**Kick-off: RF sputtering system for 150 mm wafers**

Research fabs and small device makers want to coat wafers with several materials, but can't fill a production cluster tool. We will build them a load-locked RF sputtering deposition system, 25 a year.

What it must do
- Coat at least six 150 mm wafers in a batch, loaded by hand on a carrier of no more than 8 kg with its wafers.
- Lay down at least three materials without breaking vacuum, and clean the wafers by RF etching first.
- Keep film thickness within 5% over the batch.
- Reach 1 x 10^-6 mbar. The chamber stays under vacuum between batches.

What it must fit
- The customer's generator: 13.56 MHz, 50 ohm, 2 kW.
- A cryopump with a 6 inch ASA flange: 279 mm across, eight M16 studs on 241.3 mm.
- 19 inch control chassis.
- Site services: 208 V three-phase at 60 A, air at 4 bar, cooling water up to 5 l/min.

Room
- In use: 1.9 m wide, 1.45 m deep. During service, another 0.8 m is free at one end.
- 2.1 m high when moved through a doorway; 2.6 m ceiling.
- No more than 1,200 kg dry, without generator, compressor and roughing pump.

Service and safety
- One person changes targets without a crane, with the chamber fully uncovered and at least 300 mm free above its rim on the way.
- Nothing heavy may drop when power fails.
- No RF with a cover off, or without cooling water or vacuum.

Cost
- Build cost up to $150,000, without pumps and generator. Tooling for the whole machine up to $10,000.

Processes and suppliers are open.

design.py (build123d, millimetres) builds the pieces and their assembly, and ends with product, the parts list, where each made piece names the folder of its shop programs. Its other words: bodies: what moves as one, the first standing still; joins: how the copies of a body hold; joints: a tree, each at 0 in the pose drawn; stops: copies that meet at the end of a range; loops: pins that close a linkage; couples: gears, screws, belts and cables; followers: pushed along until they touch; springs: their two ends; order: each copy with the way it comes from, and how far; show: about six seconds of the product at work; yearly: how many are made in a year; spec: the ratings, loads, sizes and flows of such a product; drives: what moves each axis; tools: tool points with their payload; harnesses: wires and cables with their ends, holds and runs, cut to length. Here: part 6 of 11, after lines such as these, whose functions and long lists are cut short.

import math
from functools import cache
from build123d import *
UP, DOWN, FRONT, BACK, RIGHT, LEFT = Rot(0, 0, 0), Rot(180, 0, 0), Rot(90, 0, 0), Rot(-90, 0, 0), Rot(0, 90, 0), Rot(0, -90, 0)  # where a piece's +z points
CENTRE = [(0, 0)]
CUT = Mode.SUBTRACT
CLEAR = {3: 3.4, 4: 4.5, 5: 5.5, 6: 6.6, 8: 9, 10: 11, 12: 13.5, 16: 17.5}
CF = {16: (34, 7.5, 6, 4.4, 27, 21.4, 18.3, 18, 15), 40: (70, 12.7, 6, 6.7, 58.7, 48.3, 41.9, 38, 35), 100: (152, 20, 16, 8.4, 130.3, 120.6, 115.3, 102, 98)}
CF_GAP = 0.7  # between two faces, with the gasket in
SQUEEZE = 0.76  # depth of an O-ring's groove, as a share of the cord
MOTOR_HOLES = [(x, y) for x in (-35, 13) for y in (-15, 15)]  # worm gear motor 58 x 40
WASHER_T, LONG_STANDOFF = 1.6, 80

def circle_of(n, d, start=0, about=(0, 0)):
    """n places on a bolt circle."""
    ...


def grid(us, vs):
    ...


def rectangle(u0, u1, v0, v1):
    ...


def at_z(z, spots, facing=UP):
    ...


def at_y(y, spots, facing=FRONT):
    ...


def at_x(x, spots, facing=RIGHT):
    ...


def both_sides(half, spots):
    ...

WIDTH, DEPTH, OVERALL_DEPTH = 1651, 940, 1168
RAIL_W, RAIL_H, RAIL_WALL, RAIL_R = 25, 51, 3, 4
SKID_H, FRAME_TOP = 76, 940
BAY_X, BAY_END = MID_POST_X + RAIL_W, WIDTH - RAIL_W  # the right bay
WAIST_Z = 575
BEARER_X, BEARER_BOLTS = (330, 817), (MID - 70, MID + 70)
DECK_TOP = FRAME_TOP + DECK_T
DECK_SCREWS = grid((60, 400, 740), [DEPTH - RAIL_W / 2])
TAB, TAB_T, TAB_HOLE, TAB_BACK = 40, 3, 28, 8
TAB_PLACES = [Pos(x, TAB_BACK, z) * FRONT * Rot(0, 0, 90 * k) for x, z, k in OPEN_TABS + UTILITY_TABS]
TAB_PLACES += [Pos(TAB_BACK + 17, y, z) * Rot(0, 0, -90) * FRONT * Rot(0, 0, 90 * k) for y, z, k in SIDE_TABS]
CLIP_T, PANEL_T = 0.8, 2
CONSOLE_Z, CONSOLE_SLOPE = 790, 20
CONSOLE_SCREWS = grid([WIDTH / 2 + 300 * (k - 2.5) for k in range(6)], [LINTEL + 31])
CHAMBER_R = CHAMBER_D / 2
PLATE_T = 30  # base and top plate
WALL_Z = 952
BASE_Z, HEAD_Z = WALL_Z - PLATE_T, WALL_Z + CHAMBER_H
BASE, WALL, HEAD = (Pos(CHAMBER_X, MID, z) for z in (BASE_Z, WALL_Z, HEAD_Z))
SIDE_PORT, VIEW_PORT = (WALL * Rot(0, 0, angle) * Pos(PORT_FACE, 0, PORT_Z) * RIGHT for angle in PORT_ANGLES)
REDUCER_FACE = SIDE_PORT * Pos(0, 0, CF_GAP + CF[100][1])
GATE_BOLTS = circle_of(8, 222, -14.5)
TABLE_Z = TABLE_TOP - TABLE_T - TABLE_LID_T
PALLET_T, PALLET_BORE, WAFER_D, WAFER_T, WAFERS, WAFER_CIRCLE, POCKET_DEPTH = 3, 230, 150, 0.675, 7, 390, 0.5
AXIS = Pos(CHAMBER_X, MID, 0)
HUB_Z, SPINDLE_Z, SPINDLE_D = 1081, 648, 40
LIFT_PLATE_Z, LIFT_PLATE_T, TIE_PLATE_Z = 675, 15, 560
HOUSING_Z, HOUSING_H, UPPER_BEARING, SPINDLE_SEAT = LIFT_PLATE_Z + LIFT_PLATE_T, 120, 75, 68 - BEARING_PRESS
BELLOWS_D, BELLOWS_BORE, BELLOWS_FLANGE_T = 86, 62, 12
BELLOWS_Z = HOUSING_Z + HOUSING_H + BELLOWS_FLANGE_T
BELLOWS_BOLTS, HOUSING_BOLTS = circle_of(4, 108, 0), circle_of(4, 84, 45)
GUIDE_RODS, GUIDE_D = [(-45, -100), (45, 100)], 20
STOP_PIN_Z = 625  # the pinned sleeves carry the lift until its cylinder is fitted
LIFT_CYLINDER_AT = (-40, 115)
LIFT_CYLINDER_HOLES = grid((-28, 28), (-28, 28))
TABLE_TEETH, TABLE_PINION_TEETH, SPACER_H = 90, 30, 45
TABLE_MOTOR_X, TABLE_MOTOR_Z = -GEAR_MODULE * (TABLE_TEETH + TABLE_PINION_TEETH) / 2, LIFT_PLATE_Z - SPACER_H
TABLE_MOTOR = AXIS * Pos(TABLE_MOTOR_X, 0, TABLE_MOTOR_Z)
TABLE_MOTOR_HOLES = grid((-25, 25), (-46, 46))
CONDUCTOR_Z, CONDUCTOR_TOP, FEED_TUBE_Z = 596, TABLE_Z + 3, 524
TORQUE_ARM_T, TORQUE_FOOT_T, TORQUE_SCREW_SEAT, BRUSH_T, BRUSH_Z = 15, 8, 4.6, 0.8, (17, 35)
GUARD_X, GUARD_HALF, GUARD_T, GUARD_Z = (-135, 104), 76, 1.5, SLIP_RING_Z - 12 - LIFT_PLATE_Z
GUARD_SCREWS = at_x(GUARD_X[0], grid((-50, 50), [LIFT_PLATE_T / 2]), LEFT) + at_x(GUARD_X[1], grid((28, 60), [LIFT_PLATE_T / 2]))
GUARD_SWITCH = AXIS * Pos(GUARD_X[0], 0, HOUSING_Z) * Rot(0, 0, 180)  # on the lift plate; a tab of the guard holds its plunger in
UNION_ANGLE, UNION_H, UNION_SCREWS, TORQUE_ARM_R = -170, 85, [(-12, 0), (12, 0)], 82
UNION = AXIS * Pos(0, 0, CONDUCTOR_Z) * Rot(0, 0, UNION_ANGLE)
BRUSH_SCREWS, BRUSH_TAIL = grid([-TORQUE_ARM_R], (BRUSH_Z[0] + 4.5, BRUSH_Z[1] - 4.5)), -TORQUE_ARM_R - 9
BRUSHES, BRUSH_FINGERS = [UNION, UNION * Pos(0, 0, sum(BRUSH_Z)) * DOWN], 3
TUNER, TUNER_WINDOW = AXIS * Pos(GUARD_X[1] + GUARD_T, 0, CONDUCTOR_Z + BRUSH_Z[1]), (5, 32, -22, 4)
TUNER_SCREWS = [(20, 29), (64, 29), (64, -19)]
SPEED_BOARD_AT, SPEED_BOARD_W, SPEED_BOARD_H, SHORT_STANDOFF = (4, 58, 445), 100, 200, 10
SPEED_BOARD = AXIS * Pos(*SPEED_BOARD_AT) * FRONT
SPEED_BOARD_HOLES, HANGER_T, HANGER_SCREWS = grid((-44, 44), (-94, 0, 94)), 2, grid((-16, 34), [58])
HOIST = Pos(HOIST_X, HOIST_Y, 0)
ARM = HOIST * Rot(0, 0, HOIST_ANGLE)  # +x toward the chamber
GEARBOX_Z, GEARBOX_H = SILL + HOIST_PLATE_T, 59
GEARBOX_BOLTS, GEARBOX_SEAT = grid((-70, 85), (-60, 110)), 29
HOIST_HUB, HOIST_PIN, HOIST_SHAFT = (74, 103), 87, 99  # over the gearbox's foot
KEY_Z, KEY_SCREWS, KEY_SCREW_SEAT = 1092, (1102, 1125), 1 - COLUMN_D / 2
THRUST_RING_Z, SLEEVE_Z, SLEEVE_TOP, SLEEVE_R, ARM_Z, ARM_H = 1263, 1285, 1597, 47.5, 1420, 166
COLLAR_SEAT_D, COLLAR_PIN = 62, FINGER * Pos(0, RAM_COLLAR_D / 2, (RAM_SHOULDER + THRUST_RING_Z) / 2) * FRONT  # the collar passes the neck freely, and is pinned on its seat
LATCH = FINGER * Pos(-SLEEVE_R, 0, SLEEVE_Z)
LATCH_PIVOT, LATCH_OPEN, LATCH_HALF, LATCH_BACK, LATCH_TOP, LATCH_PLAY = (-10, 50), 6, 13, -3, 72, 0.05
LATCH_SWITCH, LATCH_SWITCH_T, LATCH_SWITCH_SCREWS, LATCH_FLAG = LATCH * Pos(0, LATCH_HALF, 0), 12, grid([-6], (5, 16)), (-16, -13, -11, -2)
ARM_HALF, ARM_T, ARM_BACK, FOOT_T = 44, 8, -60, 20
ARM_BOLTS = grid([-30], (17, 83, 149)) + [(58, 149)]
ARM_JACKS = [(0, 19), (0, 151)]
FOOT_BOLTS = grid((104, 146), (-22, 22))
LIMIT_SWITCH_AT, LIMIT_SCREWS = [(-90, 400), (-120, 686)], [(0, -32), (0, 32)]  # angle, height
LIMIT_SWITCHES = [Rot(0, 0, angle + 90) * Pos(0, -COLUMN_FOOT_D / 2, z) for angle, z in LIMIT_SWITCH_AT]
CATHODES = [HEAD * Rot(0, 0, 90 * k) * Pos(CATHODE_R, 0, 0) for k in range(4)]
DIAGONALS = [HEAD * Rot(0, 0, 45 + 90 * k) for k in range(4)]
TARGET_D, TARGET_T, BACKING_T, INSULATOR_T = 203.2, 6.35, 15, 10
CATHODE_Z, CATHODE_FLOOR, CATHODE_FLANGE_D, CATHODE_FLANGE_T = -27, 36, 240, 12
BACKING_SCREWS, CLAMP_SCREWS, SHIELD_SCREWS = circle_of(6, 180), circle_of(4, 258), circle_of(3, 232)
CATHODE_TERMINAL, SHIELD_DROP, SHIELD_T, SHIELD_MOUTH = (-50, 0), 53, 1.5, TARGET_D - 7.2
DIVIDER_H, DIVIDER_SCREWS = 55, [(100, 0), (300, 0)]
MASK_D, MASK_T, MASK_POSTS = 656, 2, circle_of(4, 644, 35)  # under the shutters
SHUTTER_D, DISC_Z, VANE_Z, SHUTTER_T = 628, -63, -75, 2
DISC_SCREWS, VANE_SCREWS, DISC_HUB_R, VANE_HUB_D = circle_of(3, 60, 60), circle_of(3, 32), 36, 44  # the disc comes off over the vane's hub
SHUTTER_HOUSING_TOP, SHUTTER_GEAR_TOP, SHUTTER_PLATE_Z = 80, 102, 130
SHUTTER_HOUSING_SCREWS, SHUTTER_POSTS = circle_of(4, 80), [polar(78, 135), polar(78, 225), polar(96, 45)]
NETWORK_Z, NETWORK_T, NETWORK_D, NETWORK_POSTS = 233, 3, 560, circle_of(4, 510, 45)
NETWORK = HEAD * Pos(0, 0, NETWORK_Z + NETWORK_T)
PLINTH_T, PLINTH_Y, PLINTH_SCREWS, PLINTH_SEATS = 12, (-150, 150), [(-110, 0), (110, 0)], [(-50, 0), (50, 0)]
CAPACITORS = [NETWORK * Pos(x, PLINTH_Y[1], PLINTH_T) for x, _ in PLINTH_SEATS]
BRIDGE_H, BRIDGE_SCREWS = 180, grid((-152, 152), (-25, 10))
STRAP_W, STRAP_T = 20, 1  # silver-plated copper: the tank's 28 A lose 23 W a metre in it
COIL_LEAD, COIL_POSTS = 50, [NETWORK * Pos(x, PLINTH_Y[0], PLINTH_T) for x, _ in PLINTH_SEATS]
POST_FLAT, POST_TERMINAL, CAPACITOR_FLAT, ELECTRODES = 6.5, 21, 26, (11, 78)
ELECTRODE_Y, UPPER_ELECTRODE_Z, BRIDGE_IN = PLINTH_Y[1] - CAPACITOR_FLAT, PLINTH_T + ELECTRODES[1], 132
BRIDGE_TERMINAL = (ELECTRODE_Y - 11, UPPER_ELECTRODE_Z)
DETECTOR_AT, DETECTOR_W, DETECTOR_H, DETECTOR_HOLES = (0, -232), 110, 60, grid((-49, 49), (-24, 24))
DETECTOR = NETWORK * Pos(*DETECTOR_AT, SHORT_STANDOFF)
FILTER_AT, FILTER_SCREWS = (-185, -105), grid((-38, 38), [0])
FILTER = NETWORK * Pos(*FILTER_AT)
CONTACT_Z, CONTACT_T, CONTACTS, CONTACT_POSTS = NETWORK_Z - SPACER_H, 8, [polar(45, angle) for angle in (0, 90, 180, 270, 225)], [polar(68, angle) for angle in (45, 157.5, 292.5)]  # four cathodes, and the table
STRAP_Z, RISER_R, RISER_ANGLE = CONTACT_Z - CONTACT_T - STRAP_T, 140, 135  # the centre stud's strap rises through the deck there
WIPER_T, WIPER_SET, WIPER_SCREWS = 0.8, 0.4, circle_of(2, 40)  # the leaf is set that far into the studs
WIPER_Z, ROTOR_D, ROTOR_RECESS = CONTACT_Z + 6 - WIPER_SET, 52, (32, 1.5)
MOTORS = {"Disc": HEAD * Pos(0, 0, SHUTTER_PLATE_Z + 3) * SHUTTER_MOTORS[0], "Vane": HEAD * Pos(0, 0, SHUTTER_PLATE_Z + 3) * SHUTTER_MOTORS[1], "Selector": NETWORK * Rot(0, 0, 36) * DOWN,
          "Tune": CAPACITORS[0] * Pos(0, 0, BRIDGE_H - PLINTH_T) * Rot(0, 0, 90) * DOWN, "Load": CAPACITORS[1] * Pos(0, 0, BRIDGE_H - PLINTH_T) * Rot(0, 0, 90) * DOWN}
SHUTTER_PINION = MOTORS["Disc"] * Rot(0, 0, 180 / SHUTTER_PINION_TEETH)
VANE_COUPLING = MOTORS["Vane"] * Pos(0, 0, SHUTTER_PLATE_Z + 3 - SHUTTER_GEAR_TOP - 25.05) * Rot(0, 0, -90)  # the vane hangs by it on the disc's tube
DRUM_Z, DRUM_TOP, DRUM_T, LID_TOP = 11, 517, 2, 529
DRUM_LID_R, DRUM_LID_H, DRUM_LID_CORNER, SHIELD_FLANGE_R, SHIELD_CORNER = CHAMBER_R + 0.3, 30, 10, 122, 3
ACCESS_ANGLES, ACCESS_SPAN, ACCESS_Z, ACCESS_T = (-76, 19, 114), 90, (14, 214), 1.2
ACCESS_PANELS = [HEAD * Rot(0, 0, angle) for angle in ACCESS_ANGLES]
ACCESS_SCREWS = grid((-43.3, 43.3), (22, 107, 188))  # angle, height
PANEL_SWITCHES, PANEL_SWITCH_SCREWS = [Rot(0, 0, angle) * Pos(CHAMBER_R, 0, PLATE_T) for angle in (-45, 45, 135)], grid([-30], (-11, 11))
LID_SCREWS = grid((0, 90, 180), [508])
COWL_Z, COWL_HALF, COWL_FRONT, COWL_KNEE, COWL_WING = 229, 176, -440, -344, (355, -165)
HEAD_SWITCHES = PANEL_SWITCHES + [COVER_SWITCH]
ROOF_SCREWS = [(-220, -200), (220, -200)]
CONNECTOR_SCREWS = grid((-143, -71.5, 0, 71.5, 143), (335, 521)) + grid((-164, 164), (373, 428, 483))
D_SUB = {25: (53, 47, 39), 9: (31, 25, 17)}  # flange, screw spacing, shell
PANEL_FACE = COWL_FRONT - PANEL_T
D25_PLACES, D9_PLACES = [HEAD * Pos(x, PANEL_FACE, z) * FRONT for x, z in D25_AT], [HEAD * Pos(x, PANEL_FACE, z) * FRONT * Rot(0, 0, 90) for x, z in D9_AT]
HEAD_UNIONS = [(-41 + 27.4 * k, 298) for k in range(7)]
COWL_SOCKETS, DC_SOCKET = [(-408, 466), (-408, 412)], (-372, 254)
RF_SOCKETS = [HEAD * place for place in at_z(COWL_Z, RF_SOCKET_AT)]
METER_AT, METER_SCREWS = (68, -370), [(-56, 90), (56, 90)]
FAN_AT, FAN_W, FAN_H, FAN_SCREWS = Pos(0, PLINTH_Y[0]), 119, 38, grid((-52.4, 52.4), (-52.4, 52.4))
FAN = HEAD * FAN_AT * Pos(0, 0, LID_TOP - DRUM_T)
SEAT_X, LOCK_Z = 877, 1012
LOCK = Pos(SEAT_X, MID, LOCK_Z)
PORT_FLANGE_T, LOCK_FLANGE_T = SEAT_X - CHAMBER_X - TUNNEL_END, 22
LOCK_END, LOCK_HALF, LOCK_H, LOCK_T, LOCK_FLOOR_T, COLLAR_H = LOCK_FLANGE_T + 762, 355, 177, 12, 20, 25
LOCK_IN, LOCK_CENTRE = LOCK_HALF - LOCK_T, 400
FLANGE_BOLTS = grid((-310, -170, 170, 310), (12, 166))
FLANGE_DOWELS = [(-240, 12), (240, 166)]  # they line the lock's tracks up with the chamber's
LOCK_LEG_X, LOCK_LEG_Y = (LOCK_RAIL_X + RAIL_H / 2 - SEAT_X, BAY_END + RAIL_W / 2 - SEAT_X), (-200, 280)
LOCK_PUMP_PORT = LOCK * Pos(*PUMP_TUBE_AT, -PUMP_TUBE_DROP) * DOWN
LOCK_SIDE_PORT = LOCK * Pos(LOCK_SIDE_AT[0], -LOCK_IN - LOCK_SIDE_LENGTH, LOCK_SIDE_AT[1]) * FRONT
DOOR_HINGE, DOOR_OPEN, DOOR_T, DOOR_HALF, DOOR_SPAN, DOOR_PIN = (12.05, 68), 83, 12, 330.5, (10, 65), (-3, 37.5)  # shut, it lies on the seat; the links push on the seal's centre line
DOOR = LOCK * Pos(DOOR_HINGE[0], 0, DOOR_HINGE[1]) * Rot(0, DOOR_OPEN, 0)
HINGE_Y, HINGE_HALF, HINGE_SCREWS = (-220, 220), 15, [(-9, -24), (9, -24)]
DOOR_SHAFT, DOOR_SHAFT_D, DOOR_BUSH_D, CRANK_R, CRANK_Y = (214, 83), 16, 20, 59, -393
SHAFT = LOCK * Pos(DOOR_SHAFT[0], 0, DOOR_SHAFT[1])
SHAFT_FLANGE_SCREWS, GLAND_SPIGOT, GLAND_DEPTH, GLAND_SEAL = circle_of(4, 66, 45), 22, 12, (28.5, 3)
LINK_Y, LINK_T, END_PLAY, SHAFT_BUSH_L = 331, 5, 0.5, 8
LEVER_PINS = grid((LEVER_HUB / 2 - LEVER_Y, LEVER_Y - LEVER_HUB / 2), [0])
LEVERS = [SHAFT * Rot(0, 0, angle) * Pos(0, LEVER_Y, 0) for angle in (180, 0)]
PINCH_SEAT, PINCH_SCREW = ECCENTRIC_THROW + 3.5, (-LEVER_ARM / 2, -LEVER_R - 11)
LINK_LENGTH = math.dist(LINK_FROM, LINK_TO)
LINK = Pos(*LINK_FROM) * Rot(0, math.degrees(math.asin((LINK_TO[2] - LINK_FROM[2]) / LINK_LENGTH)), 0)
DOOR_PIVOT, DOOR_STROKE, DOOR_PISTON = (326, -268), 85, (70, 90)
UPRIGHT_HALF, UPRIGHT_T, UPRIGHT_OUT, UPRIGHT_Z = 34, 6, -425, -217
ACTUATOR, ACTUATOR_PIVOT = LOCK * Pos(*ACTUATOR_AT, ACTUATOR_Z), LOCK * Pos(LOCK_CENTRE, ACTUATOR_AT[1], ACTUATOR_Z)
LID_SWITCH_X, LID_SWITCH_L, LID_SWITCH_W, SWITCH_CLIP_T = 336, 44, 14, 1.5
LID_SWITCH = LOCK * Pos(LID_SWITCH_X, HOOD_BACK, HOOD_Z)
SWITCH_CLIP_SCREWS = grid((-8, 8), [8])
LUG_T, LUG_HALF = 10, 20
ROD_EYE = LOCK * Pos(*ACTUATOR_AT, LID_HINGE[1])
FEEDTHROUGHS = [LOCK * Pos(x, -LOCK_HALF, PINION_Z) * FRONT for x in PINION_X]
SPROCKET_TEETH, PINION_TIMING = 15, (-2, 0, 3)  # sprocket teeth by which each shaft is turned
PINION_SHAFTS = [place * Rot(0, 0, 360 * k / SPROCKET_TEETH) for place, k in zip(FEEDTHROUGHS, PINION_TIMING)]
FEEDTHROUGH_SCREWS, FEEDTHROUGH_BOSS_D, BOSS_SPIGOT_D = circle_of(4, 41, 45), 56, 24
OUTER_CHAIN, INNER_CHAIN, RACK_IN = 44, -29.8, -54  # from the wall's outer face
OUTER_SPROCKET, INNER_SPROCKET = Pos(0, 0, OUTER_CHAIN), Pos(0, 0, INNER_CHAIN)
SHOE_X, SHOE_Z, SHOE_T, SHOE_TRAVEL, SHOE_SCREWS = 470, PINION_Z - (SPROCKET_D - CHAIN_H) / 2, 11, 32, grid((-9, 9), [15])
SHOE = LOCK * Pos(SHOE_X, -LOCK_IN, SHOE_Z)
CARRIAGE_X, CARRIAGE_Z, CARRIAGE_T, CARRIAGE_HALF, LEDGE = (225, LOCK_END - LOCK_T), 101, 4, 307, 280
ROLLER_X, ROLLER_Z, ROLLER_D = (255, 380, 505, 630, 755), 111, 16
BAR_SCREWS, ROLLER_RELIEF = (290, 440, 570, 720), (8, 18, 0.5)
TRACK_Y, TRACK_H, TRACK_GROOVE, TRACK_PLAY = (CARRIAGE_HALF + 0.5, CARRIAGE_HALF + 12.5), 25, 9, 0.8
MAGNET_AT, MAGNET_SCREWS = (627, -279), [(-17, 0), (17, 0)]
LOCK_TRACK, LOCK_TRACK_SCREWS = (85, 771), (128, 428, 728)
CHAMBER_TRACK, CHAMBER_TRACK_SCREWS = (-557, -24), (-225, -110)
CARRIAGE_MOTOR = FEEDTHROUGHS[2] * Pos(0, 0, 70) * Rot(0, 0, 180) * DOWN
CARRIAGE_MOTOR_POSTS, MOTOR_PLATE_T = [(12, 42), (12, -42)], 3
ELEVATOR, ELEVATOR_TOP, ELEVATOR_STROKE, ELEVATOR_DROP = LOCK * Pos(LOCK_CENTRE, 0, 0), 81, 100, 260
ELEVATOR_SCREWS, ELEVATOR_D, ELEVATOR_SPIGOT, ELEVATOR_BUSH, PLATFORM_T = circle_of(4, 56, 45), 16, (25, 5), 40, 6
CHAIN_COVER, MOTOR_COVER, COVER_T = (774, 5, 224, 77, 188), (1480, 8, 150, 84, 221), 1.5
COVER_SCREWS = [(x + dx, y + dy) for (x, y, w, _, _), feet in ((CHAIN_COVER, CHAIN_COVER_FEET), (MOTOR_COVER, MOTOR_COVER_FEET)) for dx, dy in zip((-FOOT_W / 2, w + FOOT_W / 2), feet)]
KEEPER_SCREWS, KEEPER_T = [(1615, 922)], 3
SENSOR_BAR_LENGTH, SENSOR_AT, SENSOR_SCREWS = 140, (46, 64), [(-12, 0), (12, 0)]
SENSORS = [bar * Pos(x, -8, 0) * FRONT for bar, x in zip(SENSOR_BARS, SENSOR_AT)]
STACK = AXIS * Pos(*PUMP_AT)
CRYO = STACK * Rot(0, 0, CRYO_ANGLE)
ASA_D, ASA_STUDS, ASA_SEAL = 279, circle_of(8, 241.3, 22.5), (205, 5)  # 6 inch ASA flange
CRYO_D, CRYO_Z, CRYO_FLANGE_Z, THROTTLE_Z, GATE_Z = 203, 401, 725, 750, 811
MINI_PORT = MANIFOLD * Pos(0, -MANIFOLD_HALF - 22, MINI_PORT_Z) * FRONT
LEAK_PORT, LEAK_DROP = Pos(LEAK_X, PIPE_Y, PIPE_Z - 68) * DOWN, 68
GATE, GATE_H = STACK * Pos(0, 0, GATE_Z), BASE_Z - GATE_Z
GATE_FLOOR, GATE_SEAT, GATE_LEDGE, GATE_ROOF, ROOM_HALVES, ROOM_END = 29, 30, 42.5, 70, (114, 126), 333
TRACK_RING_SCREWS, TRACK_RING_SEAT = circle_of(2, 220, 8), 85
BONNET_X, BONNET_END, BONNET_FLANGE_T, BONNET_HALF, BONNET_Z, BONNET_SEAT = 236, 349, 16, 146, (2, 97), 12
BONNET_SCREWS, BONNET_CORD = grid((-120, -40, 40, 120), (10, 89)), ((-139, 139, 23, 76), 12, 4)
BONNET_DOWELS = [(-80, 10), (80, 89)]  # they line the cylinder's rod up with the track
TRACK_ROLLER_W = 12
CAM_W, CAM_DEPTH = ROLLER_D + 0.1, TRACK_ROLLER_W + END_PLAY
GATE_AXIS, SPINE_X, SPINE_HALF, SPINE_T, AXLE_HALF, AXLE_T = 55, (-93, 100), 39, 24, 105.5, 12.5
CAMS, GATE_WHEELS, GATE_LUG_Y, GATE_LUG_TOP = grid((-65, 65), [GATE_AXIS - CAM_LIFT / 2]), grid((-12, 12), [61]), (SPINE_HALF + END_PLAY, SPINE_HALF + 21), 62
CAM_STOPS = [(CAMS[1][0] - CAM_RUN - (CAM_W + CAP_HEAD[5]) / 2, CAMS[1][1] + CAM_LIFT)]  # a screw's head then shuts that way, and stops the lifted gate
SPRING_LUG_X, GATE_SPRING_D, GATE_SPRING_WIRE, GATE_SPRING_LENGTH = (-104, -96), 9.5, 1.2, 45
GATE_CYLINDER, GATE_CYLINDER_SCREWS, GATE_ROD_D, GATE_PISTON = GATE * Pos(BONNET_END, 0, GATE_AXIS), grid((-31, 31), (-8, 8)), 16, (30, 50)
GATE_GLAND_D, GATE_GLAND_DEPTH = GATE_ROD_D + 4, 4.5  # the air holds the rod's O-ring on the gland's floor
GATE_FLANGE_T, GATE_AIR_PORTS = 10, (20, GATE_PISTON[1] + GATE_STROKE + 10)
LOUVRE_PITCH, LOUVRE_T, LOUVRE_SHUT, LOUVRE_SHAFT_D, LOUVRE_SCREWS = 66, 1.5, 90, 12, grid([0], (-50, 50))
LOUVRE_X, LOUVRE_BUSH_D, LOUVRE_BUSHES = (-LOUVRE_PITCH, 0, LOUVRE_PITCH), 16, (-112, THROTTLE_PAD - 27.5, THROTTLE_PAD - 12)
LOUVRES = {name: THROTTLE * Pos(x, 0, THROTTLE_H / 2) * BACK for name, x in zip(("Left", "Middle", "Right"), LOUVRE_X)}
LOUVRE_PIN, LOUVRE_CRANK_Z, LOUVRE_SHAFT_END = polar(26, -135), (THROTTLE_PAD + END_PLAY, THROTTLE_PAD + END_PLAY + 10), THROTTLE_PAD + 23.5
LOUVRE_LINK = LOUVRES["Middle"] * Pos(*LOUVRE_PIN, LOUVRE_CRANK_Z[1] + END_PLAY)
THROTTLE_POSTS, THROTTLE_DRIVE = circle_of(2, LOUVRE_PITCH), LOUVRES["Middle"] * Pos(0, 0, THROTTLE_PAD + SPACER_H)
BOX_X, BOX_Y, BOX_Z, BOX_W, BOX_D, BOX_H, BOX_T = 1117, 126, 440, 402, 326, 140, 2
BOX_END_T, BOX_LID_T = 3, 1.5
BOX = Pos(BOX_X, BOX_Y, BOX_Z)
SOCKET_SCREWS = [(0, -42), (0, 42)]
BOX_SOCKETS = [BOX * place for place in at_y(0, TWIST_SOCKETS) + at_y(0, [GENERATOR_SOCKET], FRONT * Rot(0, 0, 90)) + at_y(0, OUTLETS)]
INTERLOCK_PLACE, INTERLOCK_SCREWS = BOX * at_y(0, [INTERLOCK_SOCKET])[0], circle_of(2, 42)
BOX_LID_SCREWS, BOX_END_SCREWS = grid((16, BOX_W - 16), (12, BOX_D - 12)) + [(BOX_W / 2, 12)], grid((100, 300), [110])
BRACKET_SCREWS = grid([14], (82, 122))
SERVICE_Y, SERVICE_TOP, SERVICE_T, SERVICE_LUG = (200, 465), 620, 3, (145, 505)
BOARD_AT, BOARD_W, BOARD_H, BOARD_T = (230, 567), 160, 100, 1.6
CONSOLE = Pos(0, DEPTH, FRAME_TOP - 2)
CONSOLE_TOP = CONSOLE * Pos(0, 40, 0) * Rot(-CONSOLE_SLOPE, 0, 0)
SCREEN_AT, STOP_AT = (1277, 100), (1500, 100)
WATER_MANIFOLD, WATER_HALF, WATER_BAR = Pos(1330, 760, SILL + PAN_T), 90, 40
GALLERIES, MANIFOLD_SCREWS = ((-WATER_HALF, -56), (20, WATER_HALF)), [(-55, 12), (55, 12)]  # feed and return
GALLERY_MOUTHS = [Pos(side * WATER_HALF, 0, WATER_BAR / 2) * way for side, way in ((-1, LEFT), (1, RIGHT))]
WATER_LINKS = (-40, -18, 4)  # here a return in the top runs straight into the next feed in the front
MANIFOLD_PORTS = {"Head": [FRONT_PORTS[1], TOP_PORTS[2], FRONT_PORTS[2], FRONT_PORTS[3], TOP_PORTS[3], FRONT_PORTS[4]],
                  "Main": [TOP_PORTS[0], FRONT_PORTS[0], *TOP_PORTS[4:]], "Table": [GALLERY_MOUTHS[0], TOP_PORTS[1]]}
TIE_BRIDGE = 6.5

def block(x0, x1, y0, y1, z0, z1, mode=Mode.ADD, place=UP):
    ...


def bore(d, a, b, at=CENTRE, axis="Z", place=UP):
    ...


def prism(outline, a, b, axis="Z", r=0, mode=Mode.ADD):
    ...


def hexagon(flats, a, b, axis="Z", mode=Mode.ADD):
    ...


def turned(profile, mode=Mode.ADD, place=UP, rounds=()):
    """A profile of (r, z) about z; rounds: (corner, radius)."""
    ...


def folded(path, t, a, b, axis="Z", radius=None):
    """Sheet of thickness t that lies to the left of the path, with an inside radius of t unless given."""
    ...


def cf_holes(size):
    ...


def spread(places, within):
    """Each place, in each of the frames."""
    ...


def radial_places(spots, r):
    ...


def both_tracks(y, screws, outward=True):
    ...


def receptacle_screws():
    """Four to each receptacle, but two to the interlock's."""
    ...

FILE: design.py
def console_section():
    out, low = OVERALL_DEPTH - DEPTH, CONSOLE_Z - FRAME_TOP
    return [(out - 70, low), (out, low), (out, -(out - 40) * math.tan(math.radians(CONSOLE_SLOPE))), (40, 0), (0, 0), (0, -45)]


def make_console():
    """The operator's sloping desk"""
    top = CONSOLE.inverse() * CONSOLE_TOP
    with BuildPart() as console:
        folded(console_section(), PANEL_T, RAIL_W, BAY_END, "X")
        bore(CLEAR[6], 0, PANEL_T, [(x, z - FRAME_TOP + 2) for x, z in CONSOLE_SCREWS], "Y")
        block(-98.5, 98.5, -70.5, 70.5, -PANEL_T, 0, CUT, top * Pos(*SCREEN_AT))
        bore(22.3, -PANEL_T, 0, [STOP_AT], place=top)
    return console.part


def make_console_end():
    with BuildPart() as end:
        prism([(20, CONSOLE_Z - FRAME_TOP), *console_section()[1:]], 0, PANEL_T, "X", r=4)
    return end.part


def make_touch_panel():
    with BuildPart() as panel:
        prism(rectangle(-107, 107, -79, 79), 0, 6, r=4)
        block(-78, 78, -44, 44, 5, 6, CUT)
        block(-98.5, 98.5, -70.5, 70.5, -38, 0)
        block(-99.1, 99.1, -40, 40, -8, -PANEL_T)  # spring clips
    return panel.part


def make_stop_button():
    with BuildPart() as button:
        turned([(0, -45), (11, -45), (11, 0), (14.75, 0), (14.75, 11), (10, 11), (10, 20), (20, 20), (20, 39), (0, 39)], rounds=[(8, 8)])
    return button.part


def make_tie_mount():
    with BuildPart() as mount:
        block(-8, 8, -8, 8, 0, 2)
        block(-5, 5, -4, 4, 2, TIE_BRIDGE)
        block(-3, 3, -4, 4, 2, 4.8, CUT)
    return mount.part


def make_water_manifold():
    with BuildPart() as manifold:
        block(-WATER_HALF, WATER_HALF, -WATER_BAR / 2, WATER_BAR / 2, 0, WATER_BAR)
        for ends in GALLERIES:
            bore(10, *ends, [(0, WATER_BAR / 2)], "X")
        for port in sum(MANIFOLD_PORTS.values(), GALLERY_MOUTHS[1:]):
            bore(12, -12, 0, place=port)
            bore(8, -WATER_BAR / 2, 0, place=port)
        bore(9, WATER_BAR / 2 - 5, WATER_BAR, grid(WATER_LINKS, [0]))
        bore(4, 0, 9, MANIFOLD_SCREWS)
    return manifold.part


def make_flow_switch():
    with BuildPart() as switch:
        turned([(0, -24), (2.5, -24), (2.5, -9), (6, -9), (6, 0), (10, 0), (10, 10), (14, 10), (14, 52), (12, 55), (0, 55)])
        hexagon(22, 0, 8)
    return switch.part


# ---------- Parts list ----------

USES = {  # pieces that serve in several places. Use: piece, places
    "Panel screw": ("Pan screw M6x12", spread([Pos(TAB_HOLE, TAB_HOLE, TAB_T + CLIP_T + PANEL_T)], TAB_PLACES[10:])),
    "Deck screw": ("Pan screw M4x8", at_z(DECK_TOP, DECK_SCREWS)),
    "Base bolt": ("Cap screw M10x40", at_z(BASE_Z - RAIL_W, grid(BEARER_X, BEARER_BOLTS), DOWN)),
    "CF100 bolt": ("Hex bolt M8x50", spread(at_z(CF_GAP + CF[100][1], cf_holes(100)), [SIDE_PORT, VIEW_PORT])),
    "Reducer bolt": ("Hex bolt M6x25", spread(at_z(CF_GAP + CF[40][1], cf_holes(40)), [REDUCER_FACE])),
    "Table insulator seal": ("O-ring 60x3", spread([Pos(0, 0, TABLE_Z - 10 + 1.5 * SQUEEZE), Pos(0, 0, TABLE_Z - 1.5 * SQUEEZE)], [AXIS])),
    "Draw nut": ("Thin nut M16x1.5", [AXIS * Pos(0, 0, SPINDLE_Z - 16)]),
    "Stop pin": ("Dowel pin 5x26", spread([Pos(-13, 0, 0) * RIGHT], spread(at_z(STOP_PIN_Z, GUIDE_RODS), [AXIS]))),
    "Union screw": ("Cap screw M4x16", spread(at_z(-UNION_H - TORQUE_FOOT_T, UNION_SCREWS, DOWN), [UNION])),
    "Torque arm screw": ("Sems screw M6x25", [UNION * Pos(-TORQUE_ARM_R, 0, HOUSING_Z - TORQUE_SCREW_SEAT + WASHER_T - CONDUCTOR_Z)]),
    "Brush screw": ("Pan screw M4x8", spread(at_y(TORQUE_ARM_T / 2 + 2 * BRUSH_T, BRUSH_SCREWS, BACK), BRUSHES)),
    "Tuner screw": ("Pan screw M4x8", spread(at_x(-GUARD_T, TUNER_SCREWS, LEFT), [TUNER])),
    "Guard screw": ("Pan screw M4x8", spread([place * Pos(0, 0, GUARD_T) for place in GUARD_SCREWS], [AXIS * Pos(0, 0, LIFT_PLATE_Z)])),
    "Guard switch screw": ("Cap screw M4x16", spread(at_z(9, PANEL_SWITCH_SCREWS), [GUARD_SWITCH])),
    "Hanger screw": ("Pan screw M4x8", spread(at_z(TIE_PLATE_Z - HANGER_T, HANGER_SCREWS, DOWN), [AXIS])),
    "Speed board standoff": ("Short standoff", spread(at_z(-SHORT_STANDOFF, SPEED_BOARD_HOLES), [SPEED_BOARD])),
    "Speed board screw": ("Pan screw M4x8", spread(at_z(BOARD_T, SPEED_BOARD_HOLES), [SPEED_BOARD])),
    "Upper bellows flange": ("Bellows flange", [BASE * DOWN]),
    "Lower bellows flange": ("Bellows flange", [AXIS * Pos(0, 0, HOUSING_Z + HOUSING_H) * Rot(0, 0, 45)]),
    "Upper bellows seal": ("O-ring 80x4", [BASE * Pos(0, 0, -2 * SQUEEZE)]),
    "Lower bellows seal": ("O-ring 80x4", [AXIS * Pos(0, 0, HOUSING_Z + HOUSING_H + 2 * SQUEEZE)]),
    "Upper bellows screw": ("Sems screw M6x25", spread(at_z(-BELLOWS_FLANGE_T - WASHER_T, BELLOWS_BOLTS, DOWN), [BASE])),
    "Lower bellows screw": ("Sems screw M6x25", spread(at_z(BELLOWS_Z + WASHER_T, circle_of(4, 108, 45)), [AXIS])),
    "Housing screw": ("Sems screw M6x25", spread(at_z(LIFT_PLATE_Z - WASHER_T, HOUSING_BOLTS, DOWN), [AXIS])),
    "Tie plate screw": ("Vented cap screw M8x35", spread(at_z(TIE_PLATE_Z, GUIDE_RODS, DOWN), [AXIS])),
    "Lift cylinder screw": ("Vented cap screw M8x35", spread(at_z(TIE_PLATE_Z + LIFT_PLATE_T, LIFT_CYLINDER_HOLES), [AXIS * Pos(*LIFT_CYLINDER_AT)])),
    "Lift rod screw": ("Cap screw M10x40", [AXIS * Pos(*LIFT_CYLINDER_AT, HOUSING_Z)]),
    "Table gear screw": ("Set screw M5x8", [AXIS * Pos(SPINDLE_D / 2 + 7, 0, SPINDLE_Z + 20) * RIGHT]),
    "Table pinion screw": ("Set screw M5x8", [TABLE_MOTOR * Rot(0, 0, 180 + 180 / TABLE_PINION_TEETH) * Pos(13, 0, 13) * RIGHT]),
    "Table motor post": ("Table motor spacer", spread(at_z(0, TABLE_MOTOR_HOLES), [TABLE_MOTOR])),
    "Table motor screw": ("Sems screw M6x25", spread(at_z(HOUSING_Z + WASHER_T - TABLE_MOTOR_Z, TABLE_MOTOR_HOLES), [TABLE_MOTOR])),
    "Hoist motor bolt": ("Cap screw M10x40", spread(at_z(GEARBOX_Z + GEARBOX_SEAT, GEARBOX_BOLTS), [HOIST])),
    "Hoist screw pin": ("Dowel pin 5x26", [HOIST * Pos(-13, 0, GEARBOX_Z + HOIST_PIN) * RIGHT]),
    "Ram key screw": ("Pan screw M6x12", spread(at_y(KEY_SCREW_SEAT, grid([0], KEY_SCREWS)), [HOIST])),
    "Jack screw": ("Set screw M8x45", spread(at_x(-81, ARM_JACKS, LEFT), [ARM * Pos(0, 0, ARM_Z)])),
    "Jack nut": ("Nut M8", spread(at_x(ARM_BACK, ARM_JACKS, LEFT), [ARM * Pos(0, 0, ARM_Z)])),
    "Arm bolt": ("Hex bolt M10x20 with thread lock", spread(at_y(-ARM_HALF - ARM_T, ARM_BOLTS) + at_y(ARM_HALF + ARM_T, ARM_BOLTS, BACK), [ARM * Pos(0, 0, ARM_Z)])),
    "Arm foot bolt": ("Cap screw M10x40", spread(at_z(HEAD_Z + PLATE_T + FOOT_T, FOOT_BOLTS), [ARM])),
    "Limit switch screw": ("Cap screw M4x16", spread(at_y(-12, LIMIT_SCREWS), spread(LIMIT_SWITCHES, [HOIST]))),
    "Latch pin": ("Dowel pin 5x26", spread(at_y(LATCH_HALF, [LATCH_PIVOT]), [LATCH])),
    "Latch switch screw": ("Cap screw M4x16", spread(at_y(LATCH_SWITCH_T, LATCH_SWITCH_SCREWS, BACK), [LATCH_SWITCH])),
    "Collar pin": ("Dowel pin 5x26", [COLLAR_PIN * Pos(0, 0, 3)]),

    "Backing seal": ("O-ring 190x3", spread([Pos(0, 0, CATHODE_Z + 1.5 * SQUEEZE)], CATHODES)),
    "Backing screw": ("Sems screw M6x45", spread(at_z(CATHODE_Z + CATHODE_FLOOR + WASHER_T, BACKING_SCREWS), CATHODES)),
    "Cathode seal": ("O-ring 220x4", spread([Pos(0, 0, PLATE_T + 2 * SQUEEZE), Pos(0, 0, PLATE_T + INSULATOR_T - 2 * SQUEEZE)], CATHODES)),
    "Clamp ring screw": ("Sems screw M6x45", spread(at_z(PLATE_T + INSULATOR_T + CATHODE_FLANGE_T + 10 + WASHER_T, CLAMP_SCREWS), CATHODES)),
    "Cathode terminal": ("Pan screw M4x8", spread(at_z(CATHODE_Z + CATHODE_FLOOR + STRAP_T, [CATHODE_TERMINAL]), CATHODES)),
    "Panel switch screw": ("Cap screw M4x16", spread(at_z(9, PANEL_SWITCH_SCREWS), spread(HEAD_SWITCHES, [HEAD]))),
    "Shield screw": ("Vented pan screw M4x8", spread(at_z(-1.5, SHIELD_SCREWS, DOWN), CATHODES)),
    "Divider screw": ("Vented pan screw M4x8", spread(at_z(-1.5, DIVIDER_SCREWS, DOWN), DIAGONALS)),
    "Mask screw": ("Vented pan screw M4x8", spread(at_z(-LONG_STANDOFF - MASK_T, MASK_POSTS, DOWN), [HEAD])),
    "Mask standoff": ("Long standoff", spread(at_z(0, MASK_POSTS, DOWN), [HEAD])),
    "Shutter housing seal": ("O-ring 60x3", [HEAD * Pos(0, 0, PLATE_T + 1.5 * SQUEEZE)]),
    "Shutter tube seal": ("O-ring 28.5x3", [HEAD * Pos(0, 0, PLATE_T + 16)]),
    "Shutter housing screw": ("Sems screw M6x25", spread(at_z(PLATE_T + 10 + WASHER_T, SHUTTER_HOUSING_SCREWS), [HEAD])),
    "Vane shaft seal": ("O-ring 11.5x2.5", [HEAD * Pos(0, 0, SHUTTER_GEAR_TOP - 14.25)]),
    "Disc shutter screw": ("Pan screw M4x8", spread(at_z(DISC_Z, DISC_SCREWS, DOWN), [HEAD])),
    "Vane shutter screw": ("Pan screw M4x8", spread(at_z(VANE_Z, VANE_SCREWS, DOWN), [HEAD])),
    "Shutter gear screw": ("Set screw M5x8", [HEAD * Pos(20, 0, SHUTTER_HOUSING_TOP + 7) * RIGHT]),
    "Shutter pinion screw": ("Set screw M4x6", [SHUTTER_PINION * Pos(9, 0, 9) * RIGHT]),
    "Vane coupling": ("Shaft coupling", [VANE_COUPLING]),
    "Vane coupling screw": ("Set screw M4x6", spread(at_y(9, [(0, 5), (0, 20)], BACK), [VANE_COUPLING])),
    "Shutter plate screw": ("Pan screw M5x12", spread(at_z(SHUTTER_PLATE_Z + 3, SHUTTER_POSTS), [HEAD])),
    "Head motor screw": ("Pan screw M4x8", spread(at_z(3, MOTOR_HOLES), MOTORS.values())),
    "Disc motor shaft": ("Gear motor shaft", [SHUTTER_PINION]),
    "Vane motor shaft": ("Gear motor shaft", [MOTORS["Vane"]]),
    "Selector motor shaft": ("Gear motor shaft", [MOTORS["Selector"] * Rot(0, 0, 36)]),
    "Tune motor shaft": ("Gear motor shaft", [MOTORS["Tune"]]),
    "Load motor shaft": ("Gear motor shaft", [MOTORS["Load"]]),
    "Carriage motor shaft": ("Gear motor shaft", [CARRIAGE_MOTOR * Rot(0, 0, 90 - 360 * PINION_TIMING[2] / SPROCKET_TEETH)]),
    "Network deck screw": ("Pan screw M6x12", spread(at_z(0, NETWORK_POSTS), [NETWORK])),
    "Plinth screw": ("Sems screw M6x25", spread(at_z(PLINTH_T + WASHER_T, PLINTH_SCREWS), [NETWORK * Pos(0, y, 0) for y in PLINTH_Y])),
    "Plinth nut": ("Flange lock nut M6", spread(at_z(-NETWORK_T, PLINTH_SCREWS, DOWN), [NETWORK * Pos(0, y, 0) for y in PLINTH_Y])),
    "Terminal screw": ("Sems screw M6x25", spread(at_z(-WASHER_T, PLINTH_SEATS, DOWN), [NETWORK * Pos(0, y, 0) for y in PLINTH_Y])),
    "Capacitor terminal": ("Pan screw M4x8", spread(at_y(-CAPACITOR_FLAT - STRAP_T, grid([0], ELECTRODES)), CAPACITORS)),
    "Coil terminal": ("Pan screw M4x8", spread(at_y(POST_FLAT + STRAP_T, [(0, POST_TERMINAL)], BACK), COIL_POSTS)),
    "Bridge terminal": ("Pan screw M4x8", spread(at_x(BRIDGE_IN - STRAP_T, [BRIDGE_TERMINAL], LEFT), [NETWORK])),
    "Fan screw": ("Pan screw M4x8", spread(at_z(DRUM_T, FAN_SCREWS), [FAN])),
    "Detector standoff": ("Short standoff", spread(at_z(-SHORT_STANDOFF, DETECTOR_HOLES), [DETECTOR])),
    "Detector screw": ("Pan screw M4x8", spread(at_z(BOARD_T, DETECTOR_HOLES), [DETECTOR])),
    "Filter screw": ("Pan screw M4x8", spread(at_z(2, FILTER_SCREWS), [FILTER])),
    "Tune capacitor shaft": ("Capacitor shaft", [CAPACITORS[0] * Pos(0, 0, 85)]),
    "Load capacitor shaft": ("Capacitor shaft", [CAPACITORS[1] * Pos(0, 0, 85)]),
    "Tune coupling": ("Insulating coupling", [MOTORS["Tune"]]),
    "Load coupling": ("Insulating coupling", [MOTORS["Load"]]),
    "Tune coupling screw": ("Set screw M4x6", spread(at_x(9, [(0, 9), (0, 40)]), [MOTORS["Tune"]])),
    "Load coupling screw": ("Set screw M4x6", spread(at_x(9, [(0, 9), (0, 40)]), [MOTORS["Load"]])),
    "Bridge screw": ("Pan screw M5x12", spread(at_z(3, BRIDGE_SCREWS), [NETWORK * Pos(0, PLINTH_Y[1], 0)])),
    "Selector standoff": ("Table motor spacer", spread(at_z(CONTACT_Z, CONTACT_POSTS), [HEAD])),
    "Selector screw": ("Pan screw M6x12", spread(at_z(0, CONTACT_POSTS), [NETWORK])),
    "Contact nut": ("Flange lock nut M6", spread(at_z(STRAP_Z, CONTACTS[:4] + CENTRE, DOWN) + at_z(STRAP_Z + STRAP_T, CONTACTS[4:], DOWN), [HEAD])),
    "Selector rotor screw": ("Set screw M4x6", [NETWORK * DOWN * Pos(9, 0, 9) * RIGHT]),
    "Wiper screw": ("Pan screw M3x8", spread(at_z(WIPER_Z, WIPER_SCREWS, DOWN), [HEAD])),
    "Access panel screw": ("Pan screw M4x8", spread(radial_places(ACCESS_SCREWS, CHAMBER_R + ACCESS_T), ACCESS_PANELS)),
    "Drum lid screw": ("Pan screw M4x8", spread(radial_places(LID_SCREWS, DRUM_LID_R + DRUM_T), [HEAD])),
    "Roof screw": ("Pan screw M4x8", spread(at_z(LID_TOP + DRUM_T, ROOF_SCREWS), [HEAD])),
    "Connector panel screw": ("Pan screw M4x8", spread([Pos(x, PANEL_FACE - ((x, z) in CONNECTOR_SCREWS[1:6:2]), z) * FRONT for x, z in CONNECTOR_SCREWS], [HEAD])),
    "D25 screw": ("Pan screw M3x8", spread(at_z(1, circle_of(2, D_SUB[25][1])), D25_PLACES)),
    "D9 screw": ("Pan screw M3x8", spread(at_z(1, circle_of(2, D_SUB[9][1])), D9_PLACES)),
    "Head union nut": ("Thin nut M12x1", spread(at_y(COWL_FRONT + DRUM_T, HEAD_UNIONS, BACK), [HEAD])),
    "Cowl socket nut": ("Panel nut", spread(at_x(DRUM_T - COWL_HALF, COWL_SOCKETS + [DC_SOCKET]), [HEAD])),
    "RF socket nut": ("Thin nut M16x1.5", spread([Pos(0, 0, DRUM_T)], RF_SOCKETS)),
    "Bias meter screw": ("Pan screw M4x8", spread(at_z(2, METER_SCREWS), [HEAD * Pos(*METER_AT, LID_TOP + DRUM_T)])),
    "Lock flange bolt": ("Vented cap screw M8x35", spread(at_x(-PORT_FLANGE_T, FLANGE_BOLTS, LEFT), [LOCK])),
    "Lock leg bolt": ("Vented cap screw M8x35", spread(at_z(FRAME_TOP - RAIL_WALL - LOCK_Z, grid(LOCK_LEG_X, LOCK_LEG_Y), DOWN), [LOCK])),
    "Flange dowel": ("Dowel pin 5x26", spread(at_x(-14, FLANGE_DOWELS), [LOCK])),
    "Pump port bolt": ("Hex bolt M8x50", spread(at_z(-CF[100][1], cf_holes(100)[::2], DOWN), [LOCK_PUMP_PORT])),
    "Pump port nut": ("Nut M8", spread(at_z(CF_GAP + CF[100][1], cf_holes(100)[::2]), [LOCK_PUMP_PORT])),
    "CF40 bolt": ("Hex bolt M6x25", spread(at_z(CF_GAP + CF[40][1], cf_holes(40)), [LOCK_SIDE_PORT, LEAK_PORT])),
    "Switch clip screw": ("Pan screw M4x8", spread(at_y(-SWITCH_CLIP_T, SWITCH_CLIP_SCREWS), [LID_SWITCH])),
    "Lid rod screw": ("Actuator rod screw", [ROD_EYE * Pos(-LUG_HALF, 0, 0) * LEFT]),
    "Cylinder pivot screw": ("Actuator rod screw", [LOCK * Pos(DOOR_PIVOT[0], UPRIGHT_OUT + 8 + 2 * LUG_HALF, DOOR_PIVOT[1]) * BACK]),
    "Actuator rod nut": ("Nut M8", [ROD_EYE * Pos(LUG_HALF, 0, 0) * RIGHT]),
    "Actuator pivot nut": ("Nut M8", [ACTUATOR_PIVOT * Pos(-UPRIGHT_HALF - UPRIGHT_T, 0, 0) * LEFT]),
    "Door link screw": ("Link screw", spread(at_y(-DOOR_HALF - 6, [DOOR_PIN]) + at_y(DOOR_HALF + 6, [DOOR_PIN], BACK), [DOOR])),
    "Hinge block screw": ("Vented cap screw M5x18", spread(at_x(DOOR_HINGE[0] - 4, [(y + dy, DOOR_HINGE[1] + dz) for y in HINGE_Y for dy, dz in HINGE_SCREWS]), [LOCK])),
    "Near door link": ("Door link", [LINK * Pos(0, -LINK_Y - LINK_T, 0)]),
    "Far door link": ("Door link", [LINK * Pos(0, LINK_Y, 0)]),
    "Near link bush": ("Pivot bush", spread(at_y(-LINK_Y, [(-LINK_LENGTH, 0)]), [LINK])),
    "Far link bush": ("Pivot bush", spread(at_y(LINK_Y, [(-LINK_LENGTH, 0)], BACK), [LINK])),
    "Crank bush": ("Pivot bush", spread([FRONT, BACK], [SHAFT * Pos(0, CRANK_Y, -CRANK_R)])),
    "Lever pin": ("Dowel pin 5x26", spread(at_x(-13, LEVER_PINS), [SHAFT])),
    "Pinch screw": ("Pan screw M3x8", spread(at_x(PINCH_SEAT, [PINCH_SCREW]), LEVERS)),
    "Shaft flange screw": ("Vented cap screw M5x18", spread(at_y(-LOCK_HALF - 12, SHAFT_FLANGE_SCREWS), [SHAFT])),
    "Gland seal": ("O-ring 28.5x3", spread([Pos(0, 0, 1.5 * SQUEEZE)], [SHAFT * Pos(0, -LOCK_HALF, 0) * FRONT, ELEVATOR * DOWN])),
    "Door shaft bush": ("Shaft bush", spread([Pos(0, y, 0) * BACK for y in (CRANK_Y + 6, LOCK_IN, -LOCK_IN - SHAFT_BUSH_L)], [SHAFT])),
    "Elevator bush": ("Shaft bush", spread([Pos(0, 0, ELEVATOR_SPIGOT[1] - drop) for drop in (ELEVATOR_BUSH, SHAFT_BUSH_L)], [ELEVATOR])),
    "Door shaft seal": ("O-ring 15.5x2.5", [SHAFT * Pos(0, CRANK_Y + 16.75, 0) * FRONT]),
    "Crank screw": ("Cap screw M4x16", [SHAFT * Pos(-8, CRANK_Y, 14) * LEFT]),
    "Crank pin": ("Dowel pin 5x26", [SHAFT * Pos(-13, CRANK_Y, 0) * RIGHT]),
    "Rack screw": ("Cap screw M4x16", spread(at_z(ROLLER_Z + 1.5, grid(BAR_SCREWS, [6 - CARRIAGE_HALF])), [LOCK])),
    "Carriage bar screw": ("Cap screw M4x16", spread(at_z(ROLLER_Z + 1.5, grid(BAR_SCREWS, [CARRIAGE_HALF - 6])), [LOCK])),
    "Magnet screw": ("Vented countersunk screw M4x10", spread(at_z(CARRIAGE_Z + CARRIAGE_T + 5.88, MAGNET_SCREWS), [LOCK * Pos(*MAGNET_AT)])),
    "Feedthrough seal": ("O-ring 15.5x2.5", spread([Pos(0, 0, 1.25 * SQUEEZE)], FEEDTHROUGHS)),
    "Roller screw": ("Pan screw M5x12", spread(both_sides(CARRIAGE_HALF + 5, grid(ROLLER_X, [ROLLER_Z])), [LOCK])),
    "Lock track screw": ("Vented countersunk screw M4x10", spread(both_tracks(TRACK_Y[0] + TRACK_GROOVE + 0.12, LOCK_TRACK_SCREWS, False), [LOCK])),
    "Chamber track screw": ("Vented countersunk screw M4x10", spread(both_tracks(TRACK_Y[0] + TRACK_GROOVE + 0.12, CHAMBER_TRACK_SCREWS, False), [LOCK])),
    "Feedthrough screw": ("Cap screw M4x16", spread(at_z(10, FEEDTHROUGH_SCREWS), FEEDTHROUGHS)),
    "Port feedthrough shaft": ("Feedthrough shaft", [PINION_SHAFTS[0]]),
    "Door feedthrough shaft": ("Feedthrough shaft", [PINION_SHAFTS[1]]),
    "Motor feedthrough shaft": ("Feedthrough shaft", [PINION_SHAFTS[2]]),
    "Port pinion": ("Carriage pinion", [PINION_SHAFTS[0] * Pos(0, 0, RACK_IN)]),
    "Door pinion": ("Carriage pinion", [PINION_SHAFTS[1] * Pos(0, 0, RACK_IN)]),
    "Motor pinion": ("Carriage pinion", [PINION_SHAFTS[2] * Pos(0, 0, RACK_IN)]),
    "Port sprocket": ("Sprocket", [PINION_SHAFTS[0] * OUTER_SPROCKET]),
    "Door sprocket": ("Sprocket", spread([OUTER_SPROCKET, INNER_SPROCKET], PINION_SHAFTS[1:2])),
    "Motor sprocket": ("Sprocket", [PINION_SHAFTS[2] * INNER_SPROCKET]),
    "Port hub screw": ("Set screw M4x6", spread(at_y(9, grid([0], (RACK_IN - 10, OUTER_CHAIN - 9)), BACK), PINION_SHAFTS[:1])),
    "Door hub screw": ("Set screw M4x6", spread(at_y(9, grid([0], (RACK_IN - 10, INNER_CHAIN - 9, OUTER_CHAIN - 9)), BACK), PINION_SHAFTS[1:2])),
    "Motor hub screw": ("Set screw M4x6", spread(at_y(9, grid([0], (RACK_IN - 10, INNER_CHAIN - 9, 46, 61)), BACK), PINION_SHAFTS[2:])),
    "Carriage motor screw": ("Pan screw M4x8", spread(at_z(3, MOTOR_HOLES), [CARRIAGE_MOTOR])),
    "Carriage plate screw": ("Pan screw M5x12", spread(at_z(70, CARRIAGE_MOTOR_POSTS), FEEDTHROUGHS[2:])),
    "Sensor screw": ("Pan screw M3x8", spread(at_z(3, SENSOR_SCREWS), SENSORS)),
    "Elevator housing screw": ("Vented cap screw M5x18", spread(at_z(-10, ELEVATOR_SCREWS, DOWN), [ELEVATOR])),
    "Shoe screw": ("Vented cap screw M5x18", spread(at_y(SHOE_T, SHOE_SCREWS, BACK), [SHOE])),
    "Elevator seal": ("O-ring 15.5x2.5", [ELEVATOR * Pos(0, 0, ELEVATOR_SPIGOT[1] - ELEVATOR_BUSH - 2.25)]),
    "Platform screw": ("Vented cap screw M5x18", [ELEVATOR * Pos(0, 0, ELEVATOR_TOP + PALLET_T)]),
    "Cover screw": ("Pan screw M4x8", at_z(FRAME_TOP + COVER_T, COVER_SCREWS)),
    "Keeper screw": ("Pan screw M5x12", at_y(-KEEPER_T, KEEPER_SCREWS)),
    "Gate valve seal": ("O-ring 240x5", [STACK * Pos(0, 0, BASE_Z + 2.5 * SQUEEZE)]),
    "Gate seal": ("O-ring 205x5", [GATE * Pos(0, 0, GATE_SEAT + 2.5 * SQUEEZE)]),
    "Fork wheel": ("Carriage roller", spread(both_sides(CARRIAGE_HALF, grid(ROLLER_X, [ROLLER_Z])), [LOCK])),
    "Gate wheel": ("Track roller", spread(both_sides(AXLE_HALF, GATE_WHEELS), [GATE])),
    "Gate wheel screw": ("Vented cap screw M5x18", spread(both_sides(AXLE_HALF + TRACK_ROLLER_W, GATE_WHEELS), [GATE])),
    "Track ring screw": ("Cap screw M4x16", spread(at_z(TRACK_RING_SEAT, TRACK_RING_SCREWS), [GATE])),
    "Cam roller": ("Track roller", spread(both_sides(SPINE_HALF - TRACK_ROLLER_W, CAMS), [GATE])),
    "Cam pin": ("Dowel pin 5x26", spread(both_sides(SPINE_HALF - TRACK_ROLLER_W, CAMS), [GATE])),
    "Cam stop screw": ("Vented cap screw M5x18", spread(both_sides(SPINE_HALF - CAM_DEPTH, CAM_STOPS), [GATE])),
    "Spring pin": ("Dowel pin 5x26", [GATE * Pos(SPRING_LUG_X[0], 0, GATE_AXIS) * RIGHT]),
    "Bonnet dowel": ("Dowel pin 5x26", spread(at_x(BONNET_X - 14, BONNET_DOWELS), [GATE])),
    "Bonnet screw": ("Sems screw M6x25", spread(at_x(BONNET_X + BONNET_SEAT + WASHER_T, BONNET_SCREWS), [GATE])),
    "Gate rod seal": ("O-ring 15.5x2.5", [GATE_CYLINDER * Pos(1.5 - GATE_GLAND_DEPTH, 0, 0) * RIGHT]),
    "Gate cylinder screw": ("Vented cap screw M5x18", spread(at_x(GATE_FLANGE_T, GATE_CYLINDER_SCREWS), [GATE_CYLINDER])),
    "Shutter bush": ("Vane shaft bush", spread([Pos(0, 0, DISC_Z + SHUTTER_T), Pos(0, 0, SHUTTER_GEAR_TOP - 12)], [HEAD])),
    **{f"{name} louvre bush": ("Vane shaft bush", spread([Pos(0, 0, z)], LOUVRES.values())) for name, z in zip(("Far", "Inner", "Outer"), LOUVRE_BUSHES)},
    "Louvre seal": ("O-ring 11.5x2.5", spread([Pos(0, 0, LOUVRE_BUSHES[2] - 1.75)], LOUVRES.values())),
    **{f"{name} louvre screw": ("Pan screw M4x8", spread(at_x(LOUVRE_T / 2, LOUVRE_SCREWS), [shaft])) for name, shaft in LOUVRES.items()},
    **{f"{name} crank screw": ("Set screw M5x8", [shaft * Pos(13, 0, sum(LOUVRE_CRANK_Z) / 2) * RIGHT]) for name, shaft in LOUVRES.items()},
    **{f"{name} crank pin": ("Link screw", [shaft * Pos(*LOUVRE_PIN, LOUVRE_CRANK_Z[1] + 6)]) for name, shaft in LOUVRES.items()},
    "Louvre link bush": ("Pivot bush", spread(at_z(0, grid(LOUVRE_X, [0])), [LOUVRE_LINK])),
    "Pinion coupling": ("Shaft coupling", [PINION_SHAFTS[2] * Pos(0, 0, 41)]),
    "Throttle coupling": ("Shaft coupling", [LOUVRES["Middle"] * Pos(0, 0, LOUVRE_CRANK_Z[1] + 1) * Rot(0, 0, -90)]),
    "Throttle coupling screw": ("Set screw M4x6", spread(at_x(9, grid([0], (6, 21))), [LOUVRES["Middle"] * Pos(0, 0, LOUVRE_CRANK_Z[1])])),
    "Throttle drive post": ("Table motor spacer", spread(at_z(-SPACER_H, THROTTLE_POSTS), [THROTTLE_DRIVE])),
    "Throttle drive screw": ("Pan screw M6x12", spread(at_z(5, THROTTLE_POSTS), [THROTTLE_DRIVE])),
    "Throttle seal": ("O-ring 205x5", spread([Pos(0, 0, GATE_Z - 2.5 * SQUEEZE), Pos(0, 0, THROTTLE_Z + 2.5 * SQUEEZE)], [STACK])),
    "Gate valve screw": ("Vented cap screw M8x35", spread(at_z(WALL_Z - 9, GATE_BOLTS), [STACK])),
    "Pump nut": ("Nut M16", spread(at_z(CRYO_FLANGE_Z, ASA_STUDS, DOWN), [CRYO])),
    "CF16 screw": ("Cap screw M4x16", spread(at_z(CF_GAP + CF[16][1], cf_holes(16)), [MINI_PORT])),
    "Box lid screw": ("Pan screw M4x8", spread(at_z(BOX_H + BOX_LID_T, BOX_LID_SCREWS), [BOX])),
    "Box bracket screw": ("Pan screw M5x12", spread(at_x(BOX_W + 2, BRACKET_SCREWS), [BOX])),
    "Box fixing screw": ("Pan screw M5x12", spread(at_x(-SERVICE_T, BOX_END_SCREWS, LEFT) + at_x(BAY_END - BOX_X - 2, [(-16, WAIST_Z + 10 - BOX_Z)], LEFT), [BOX])),
    "Socket screw": ("Pan screw M3x8", spread(at_z(0, SOCKET_SCREWS), BOX_SOCKETS)),
    "Receptacle screw": ("Pan screw M3x8", receptacle_screws() + spread(at_z(1.5, INTERLOCK_SCREWS), [INTERLOCK_PLACE])),
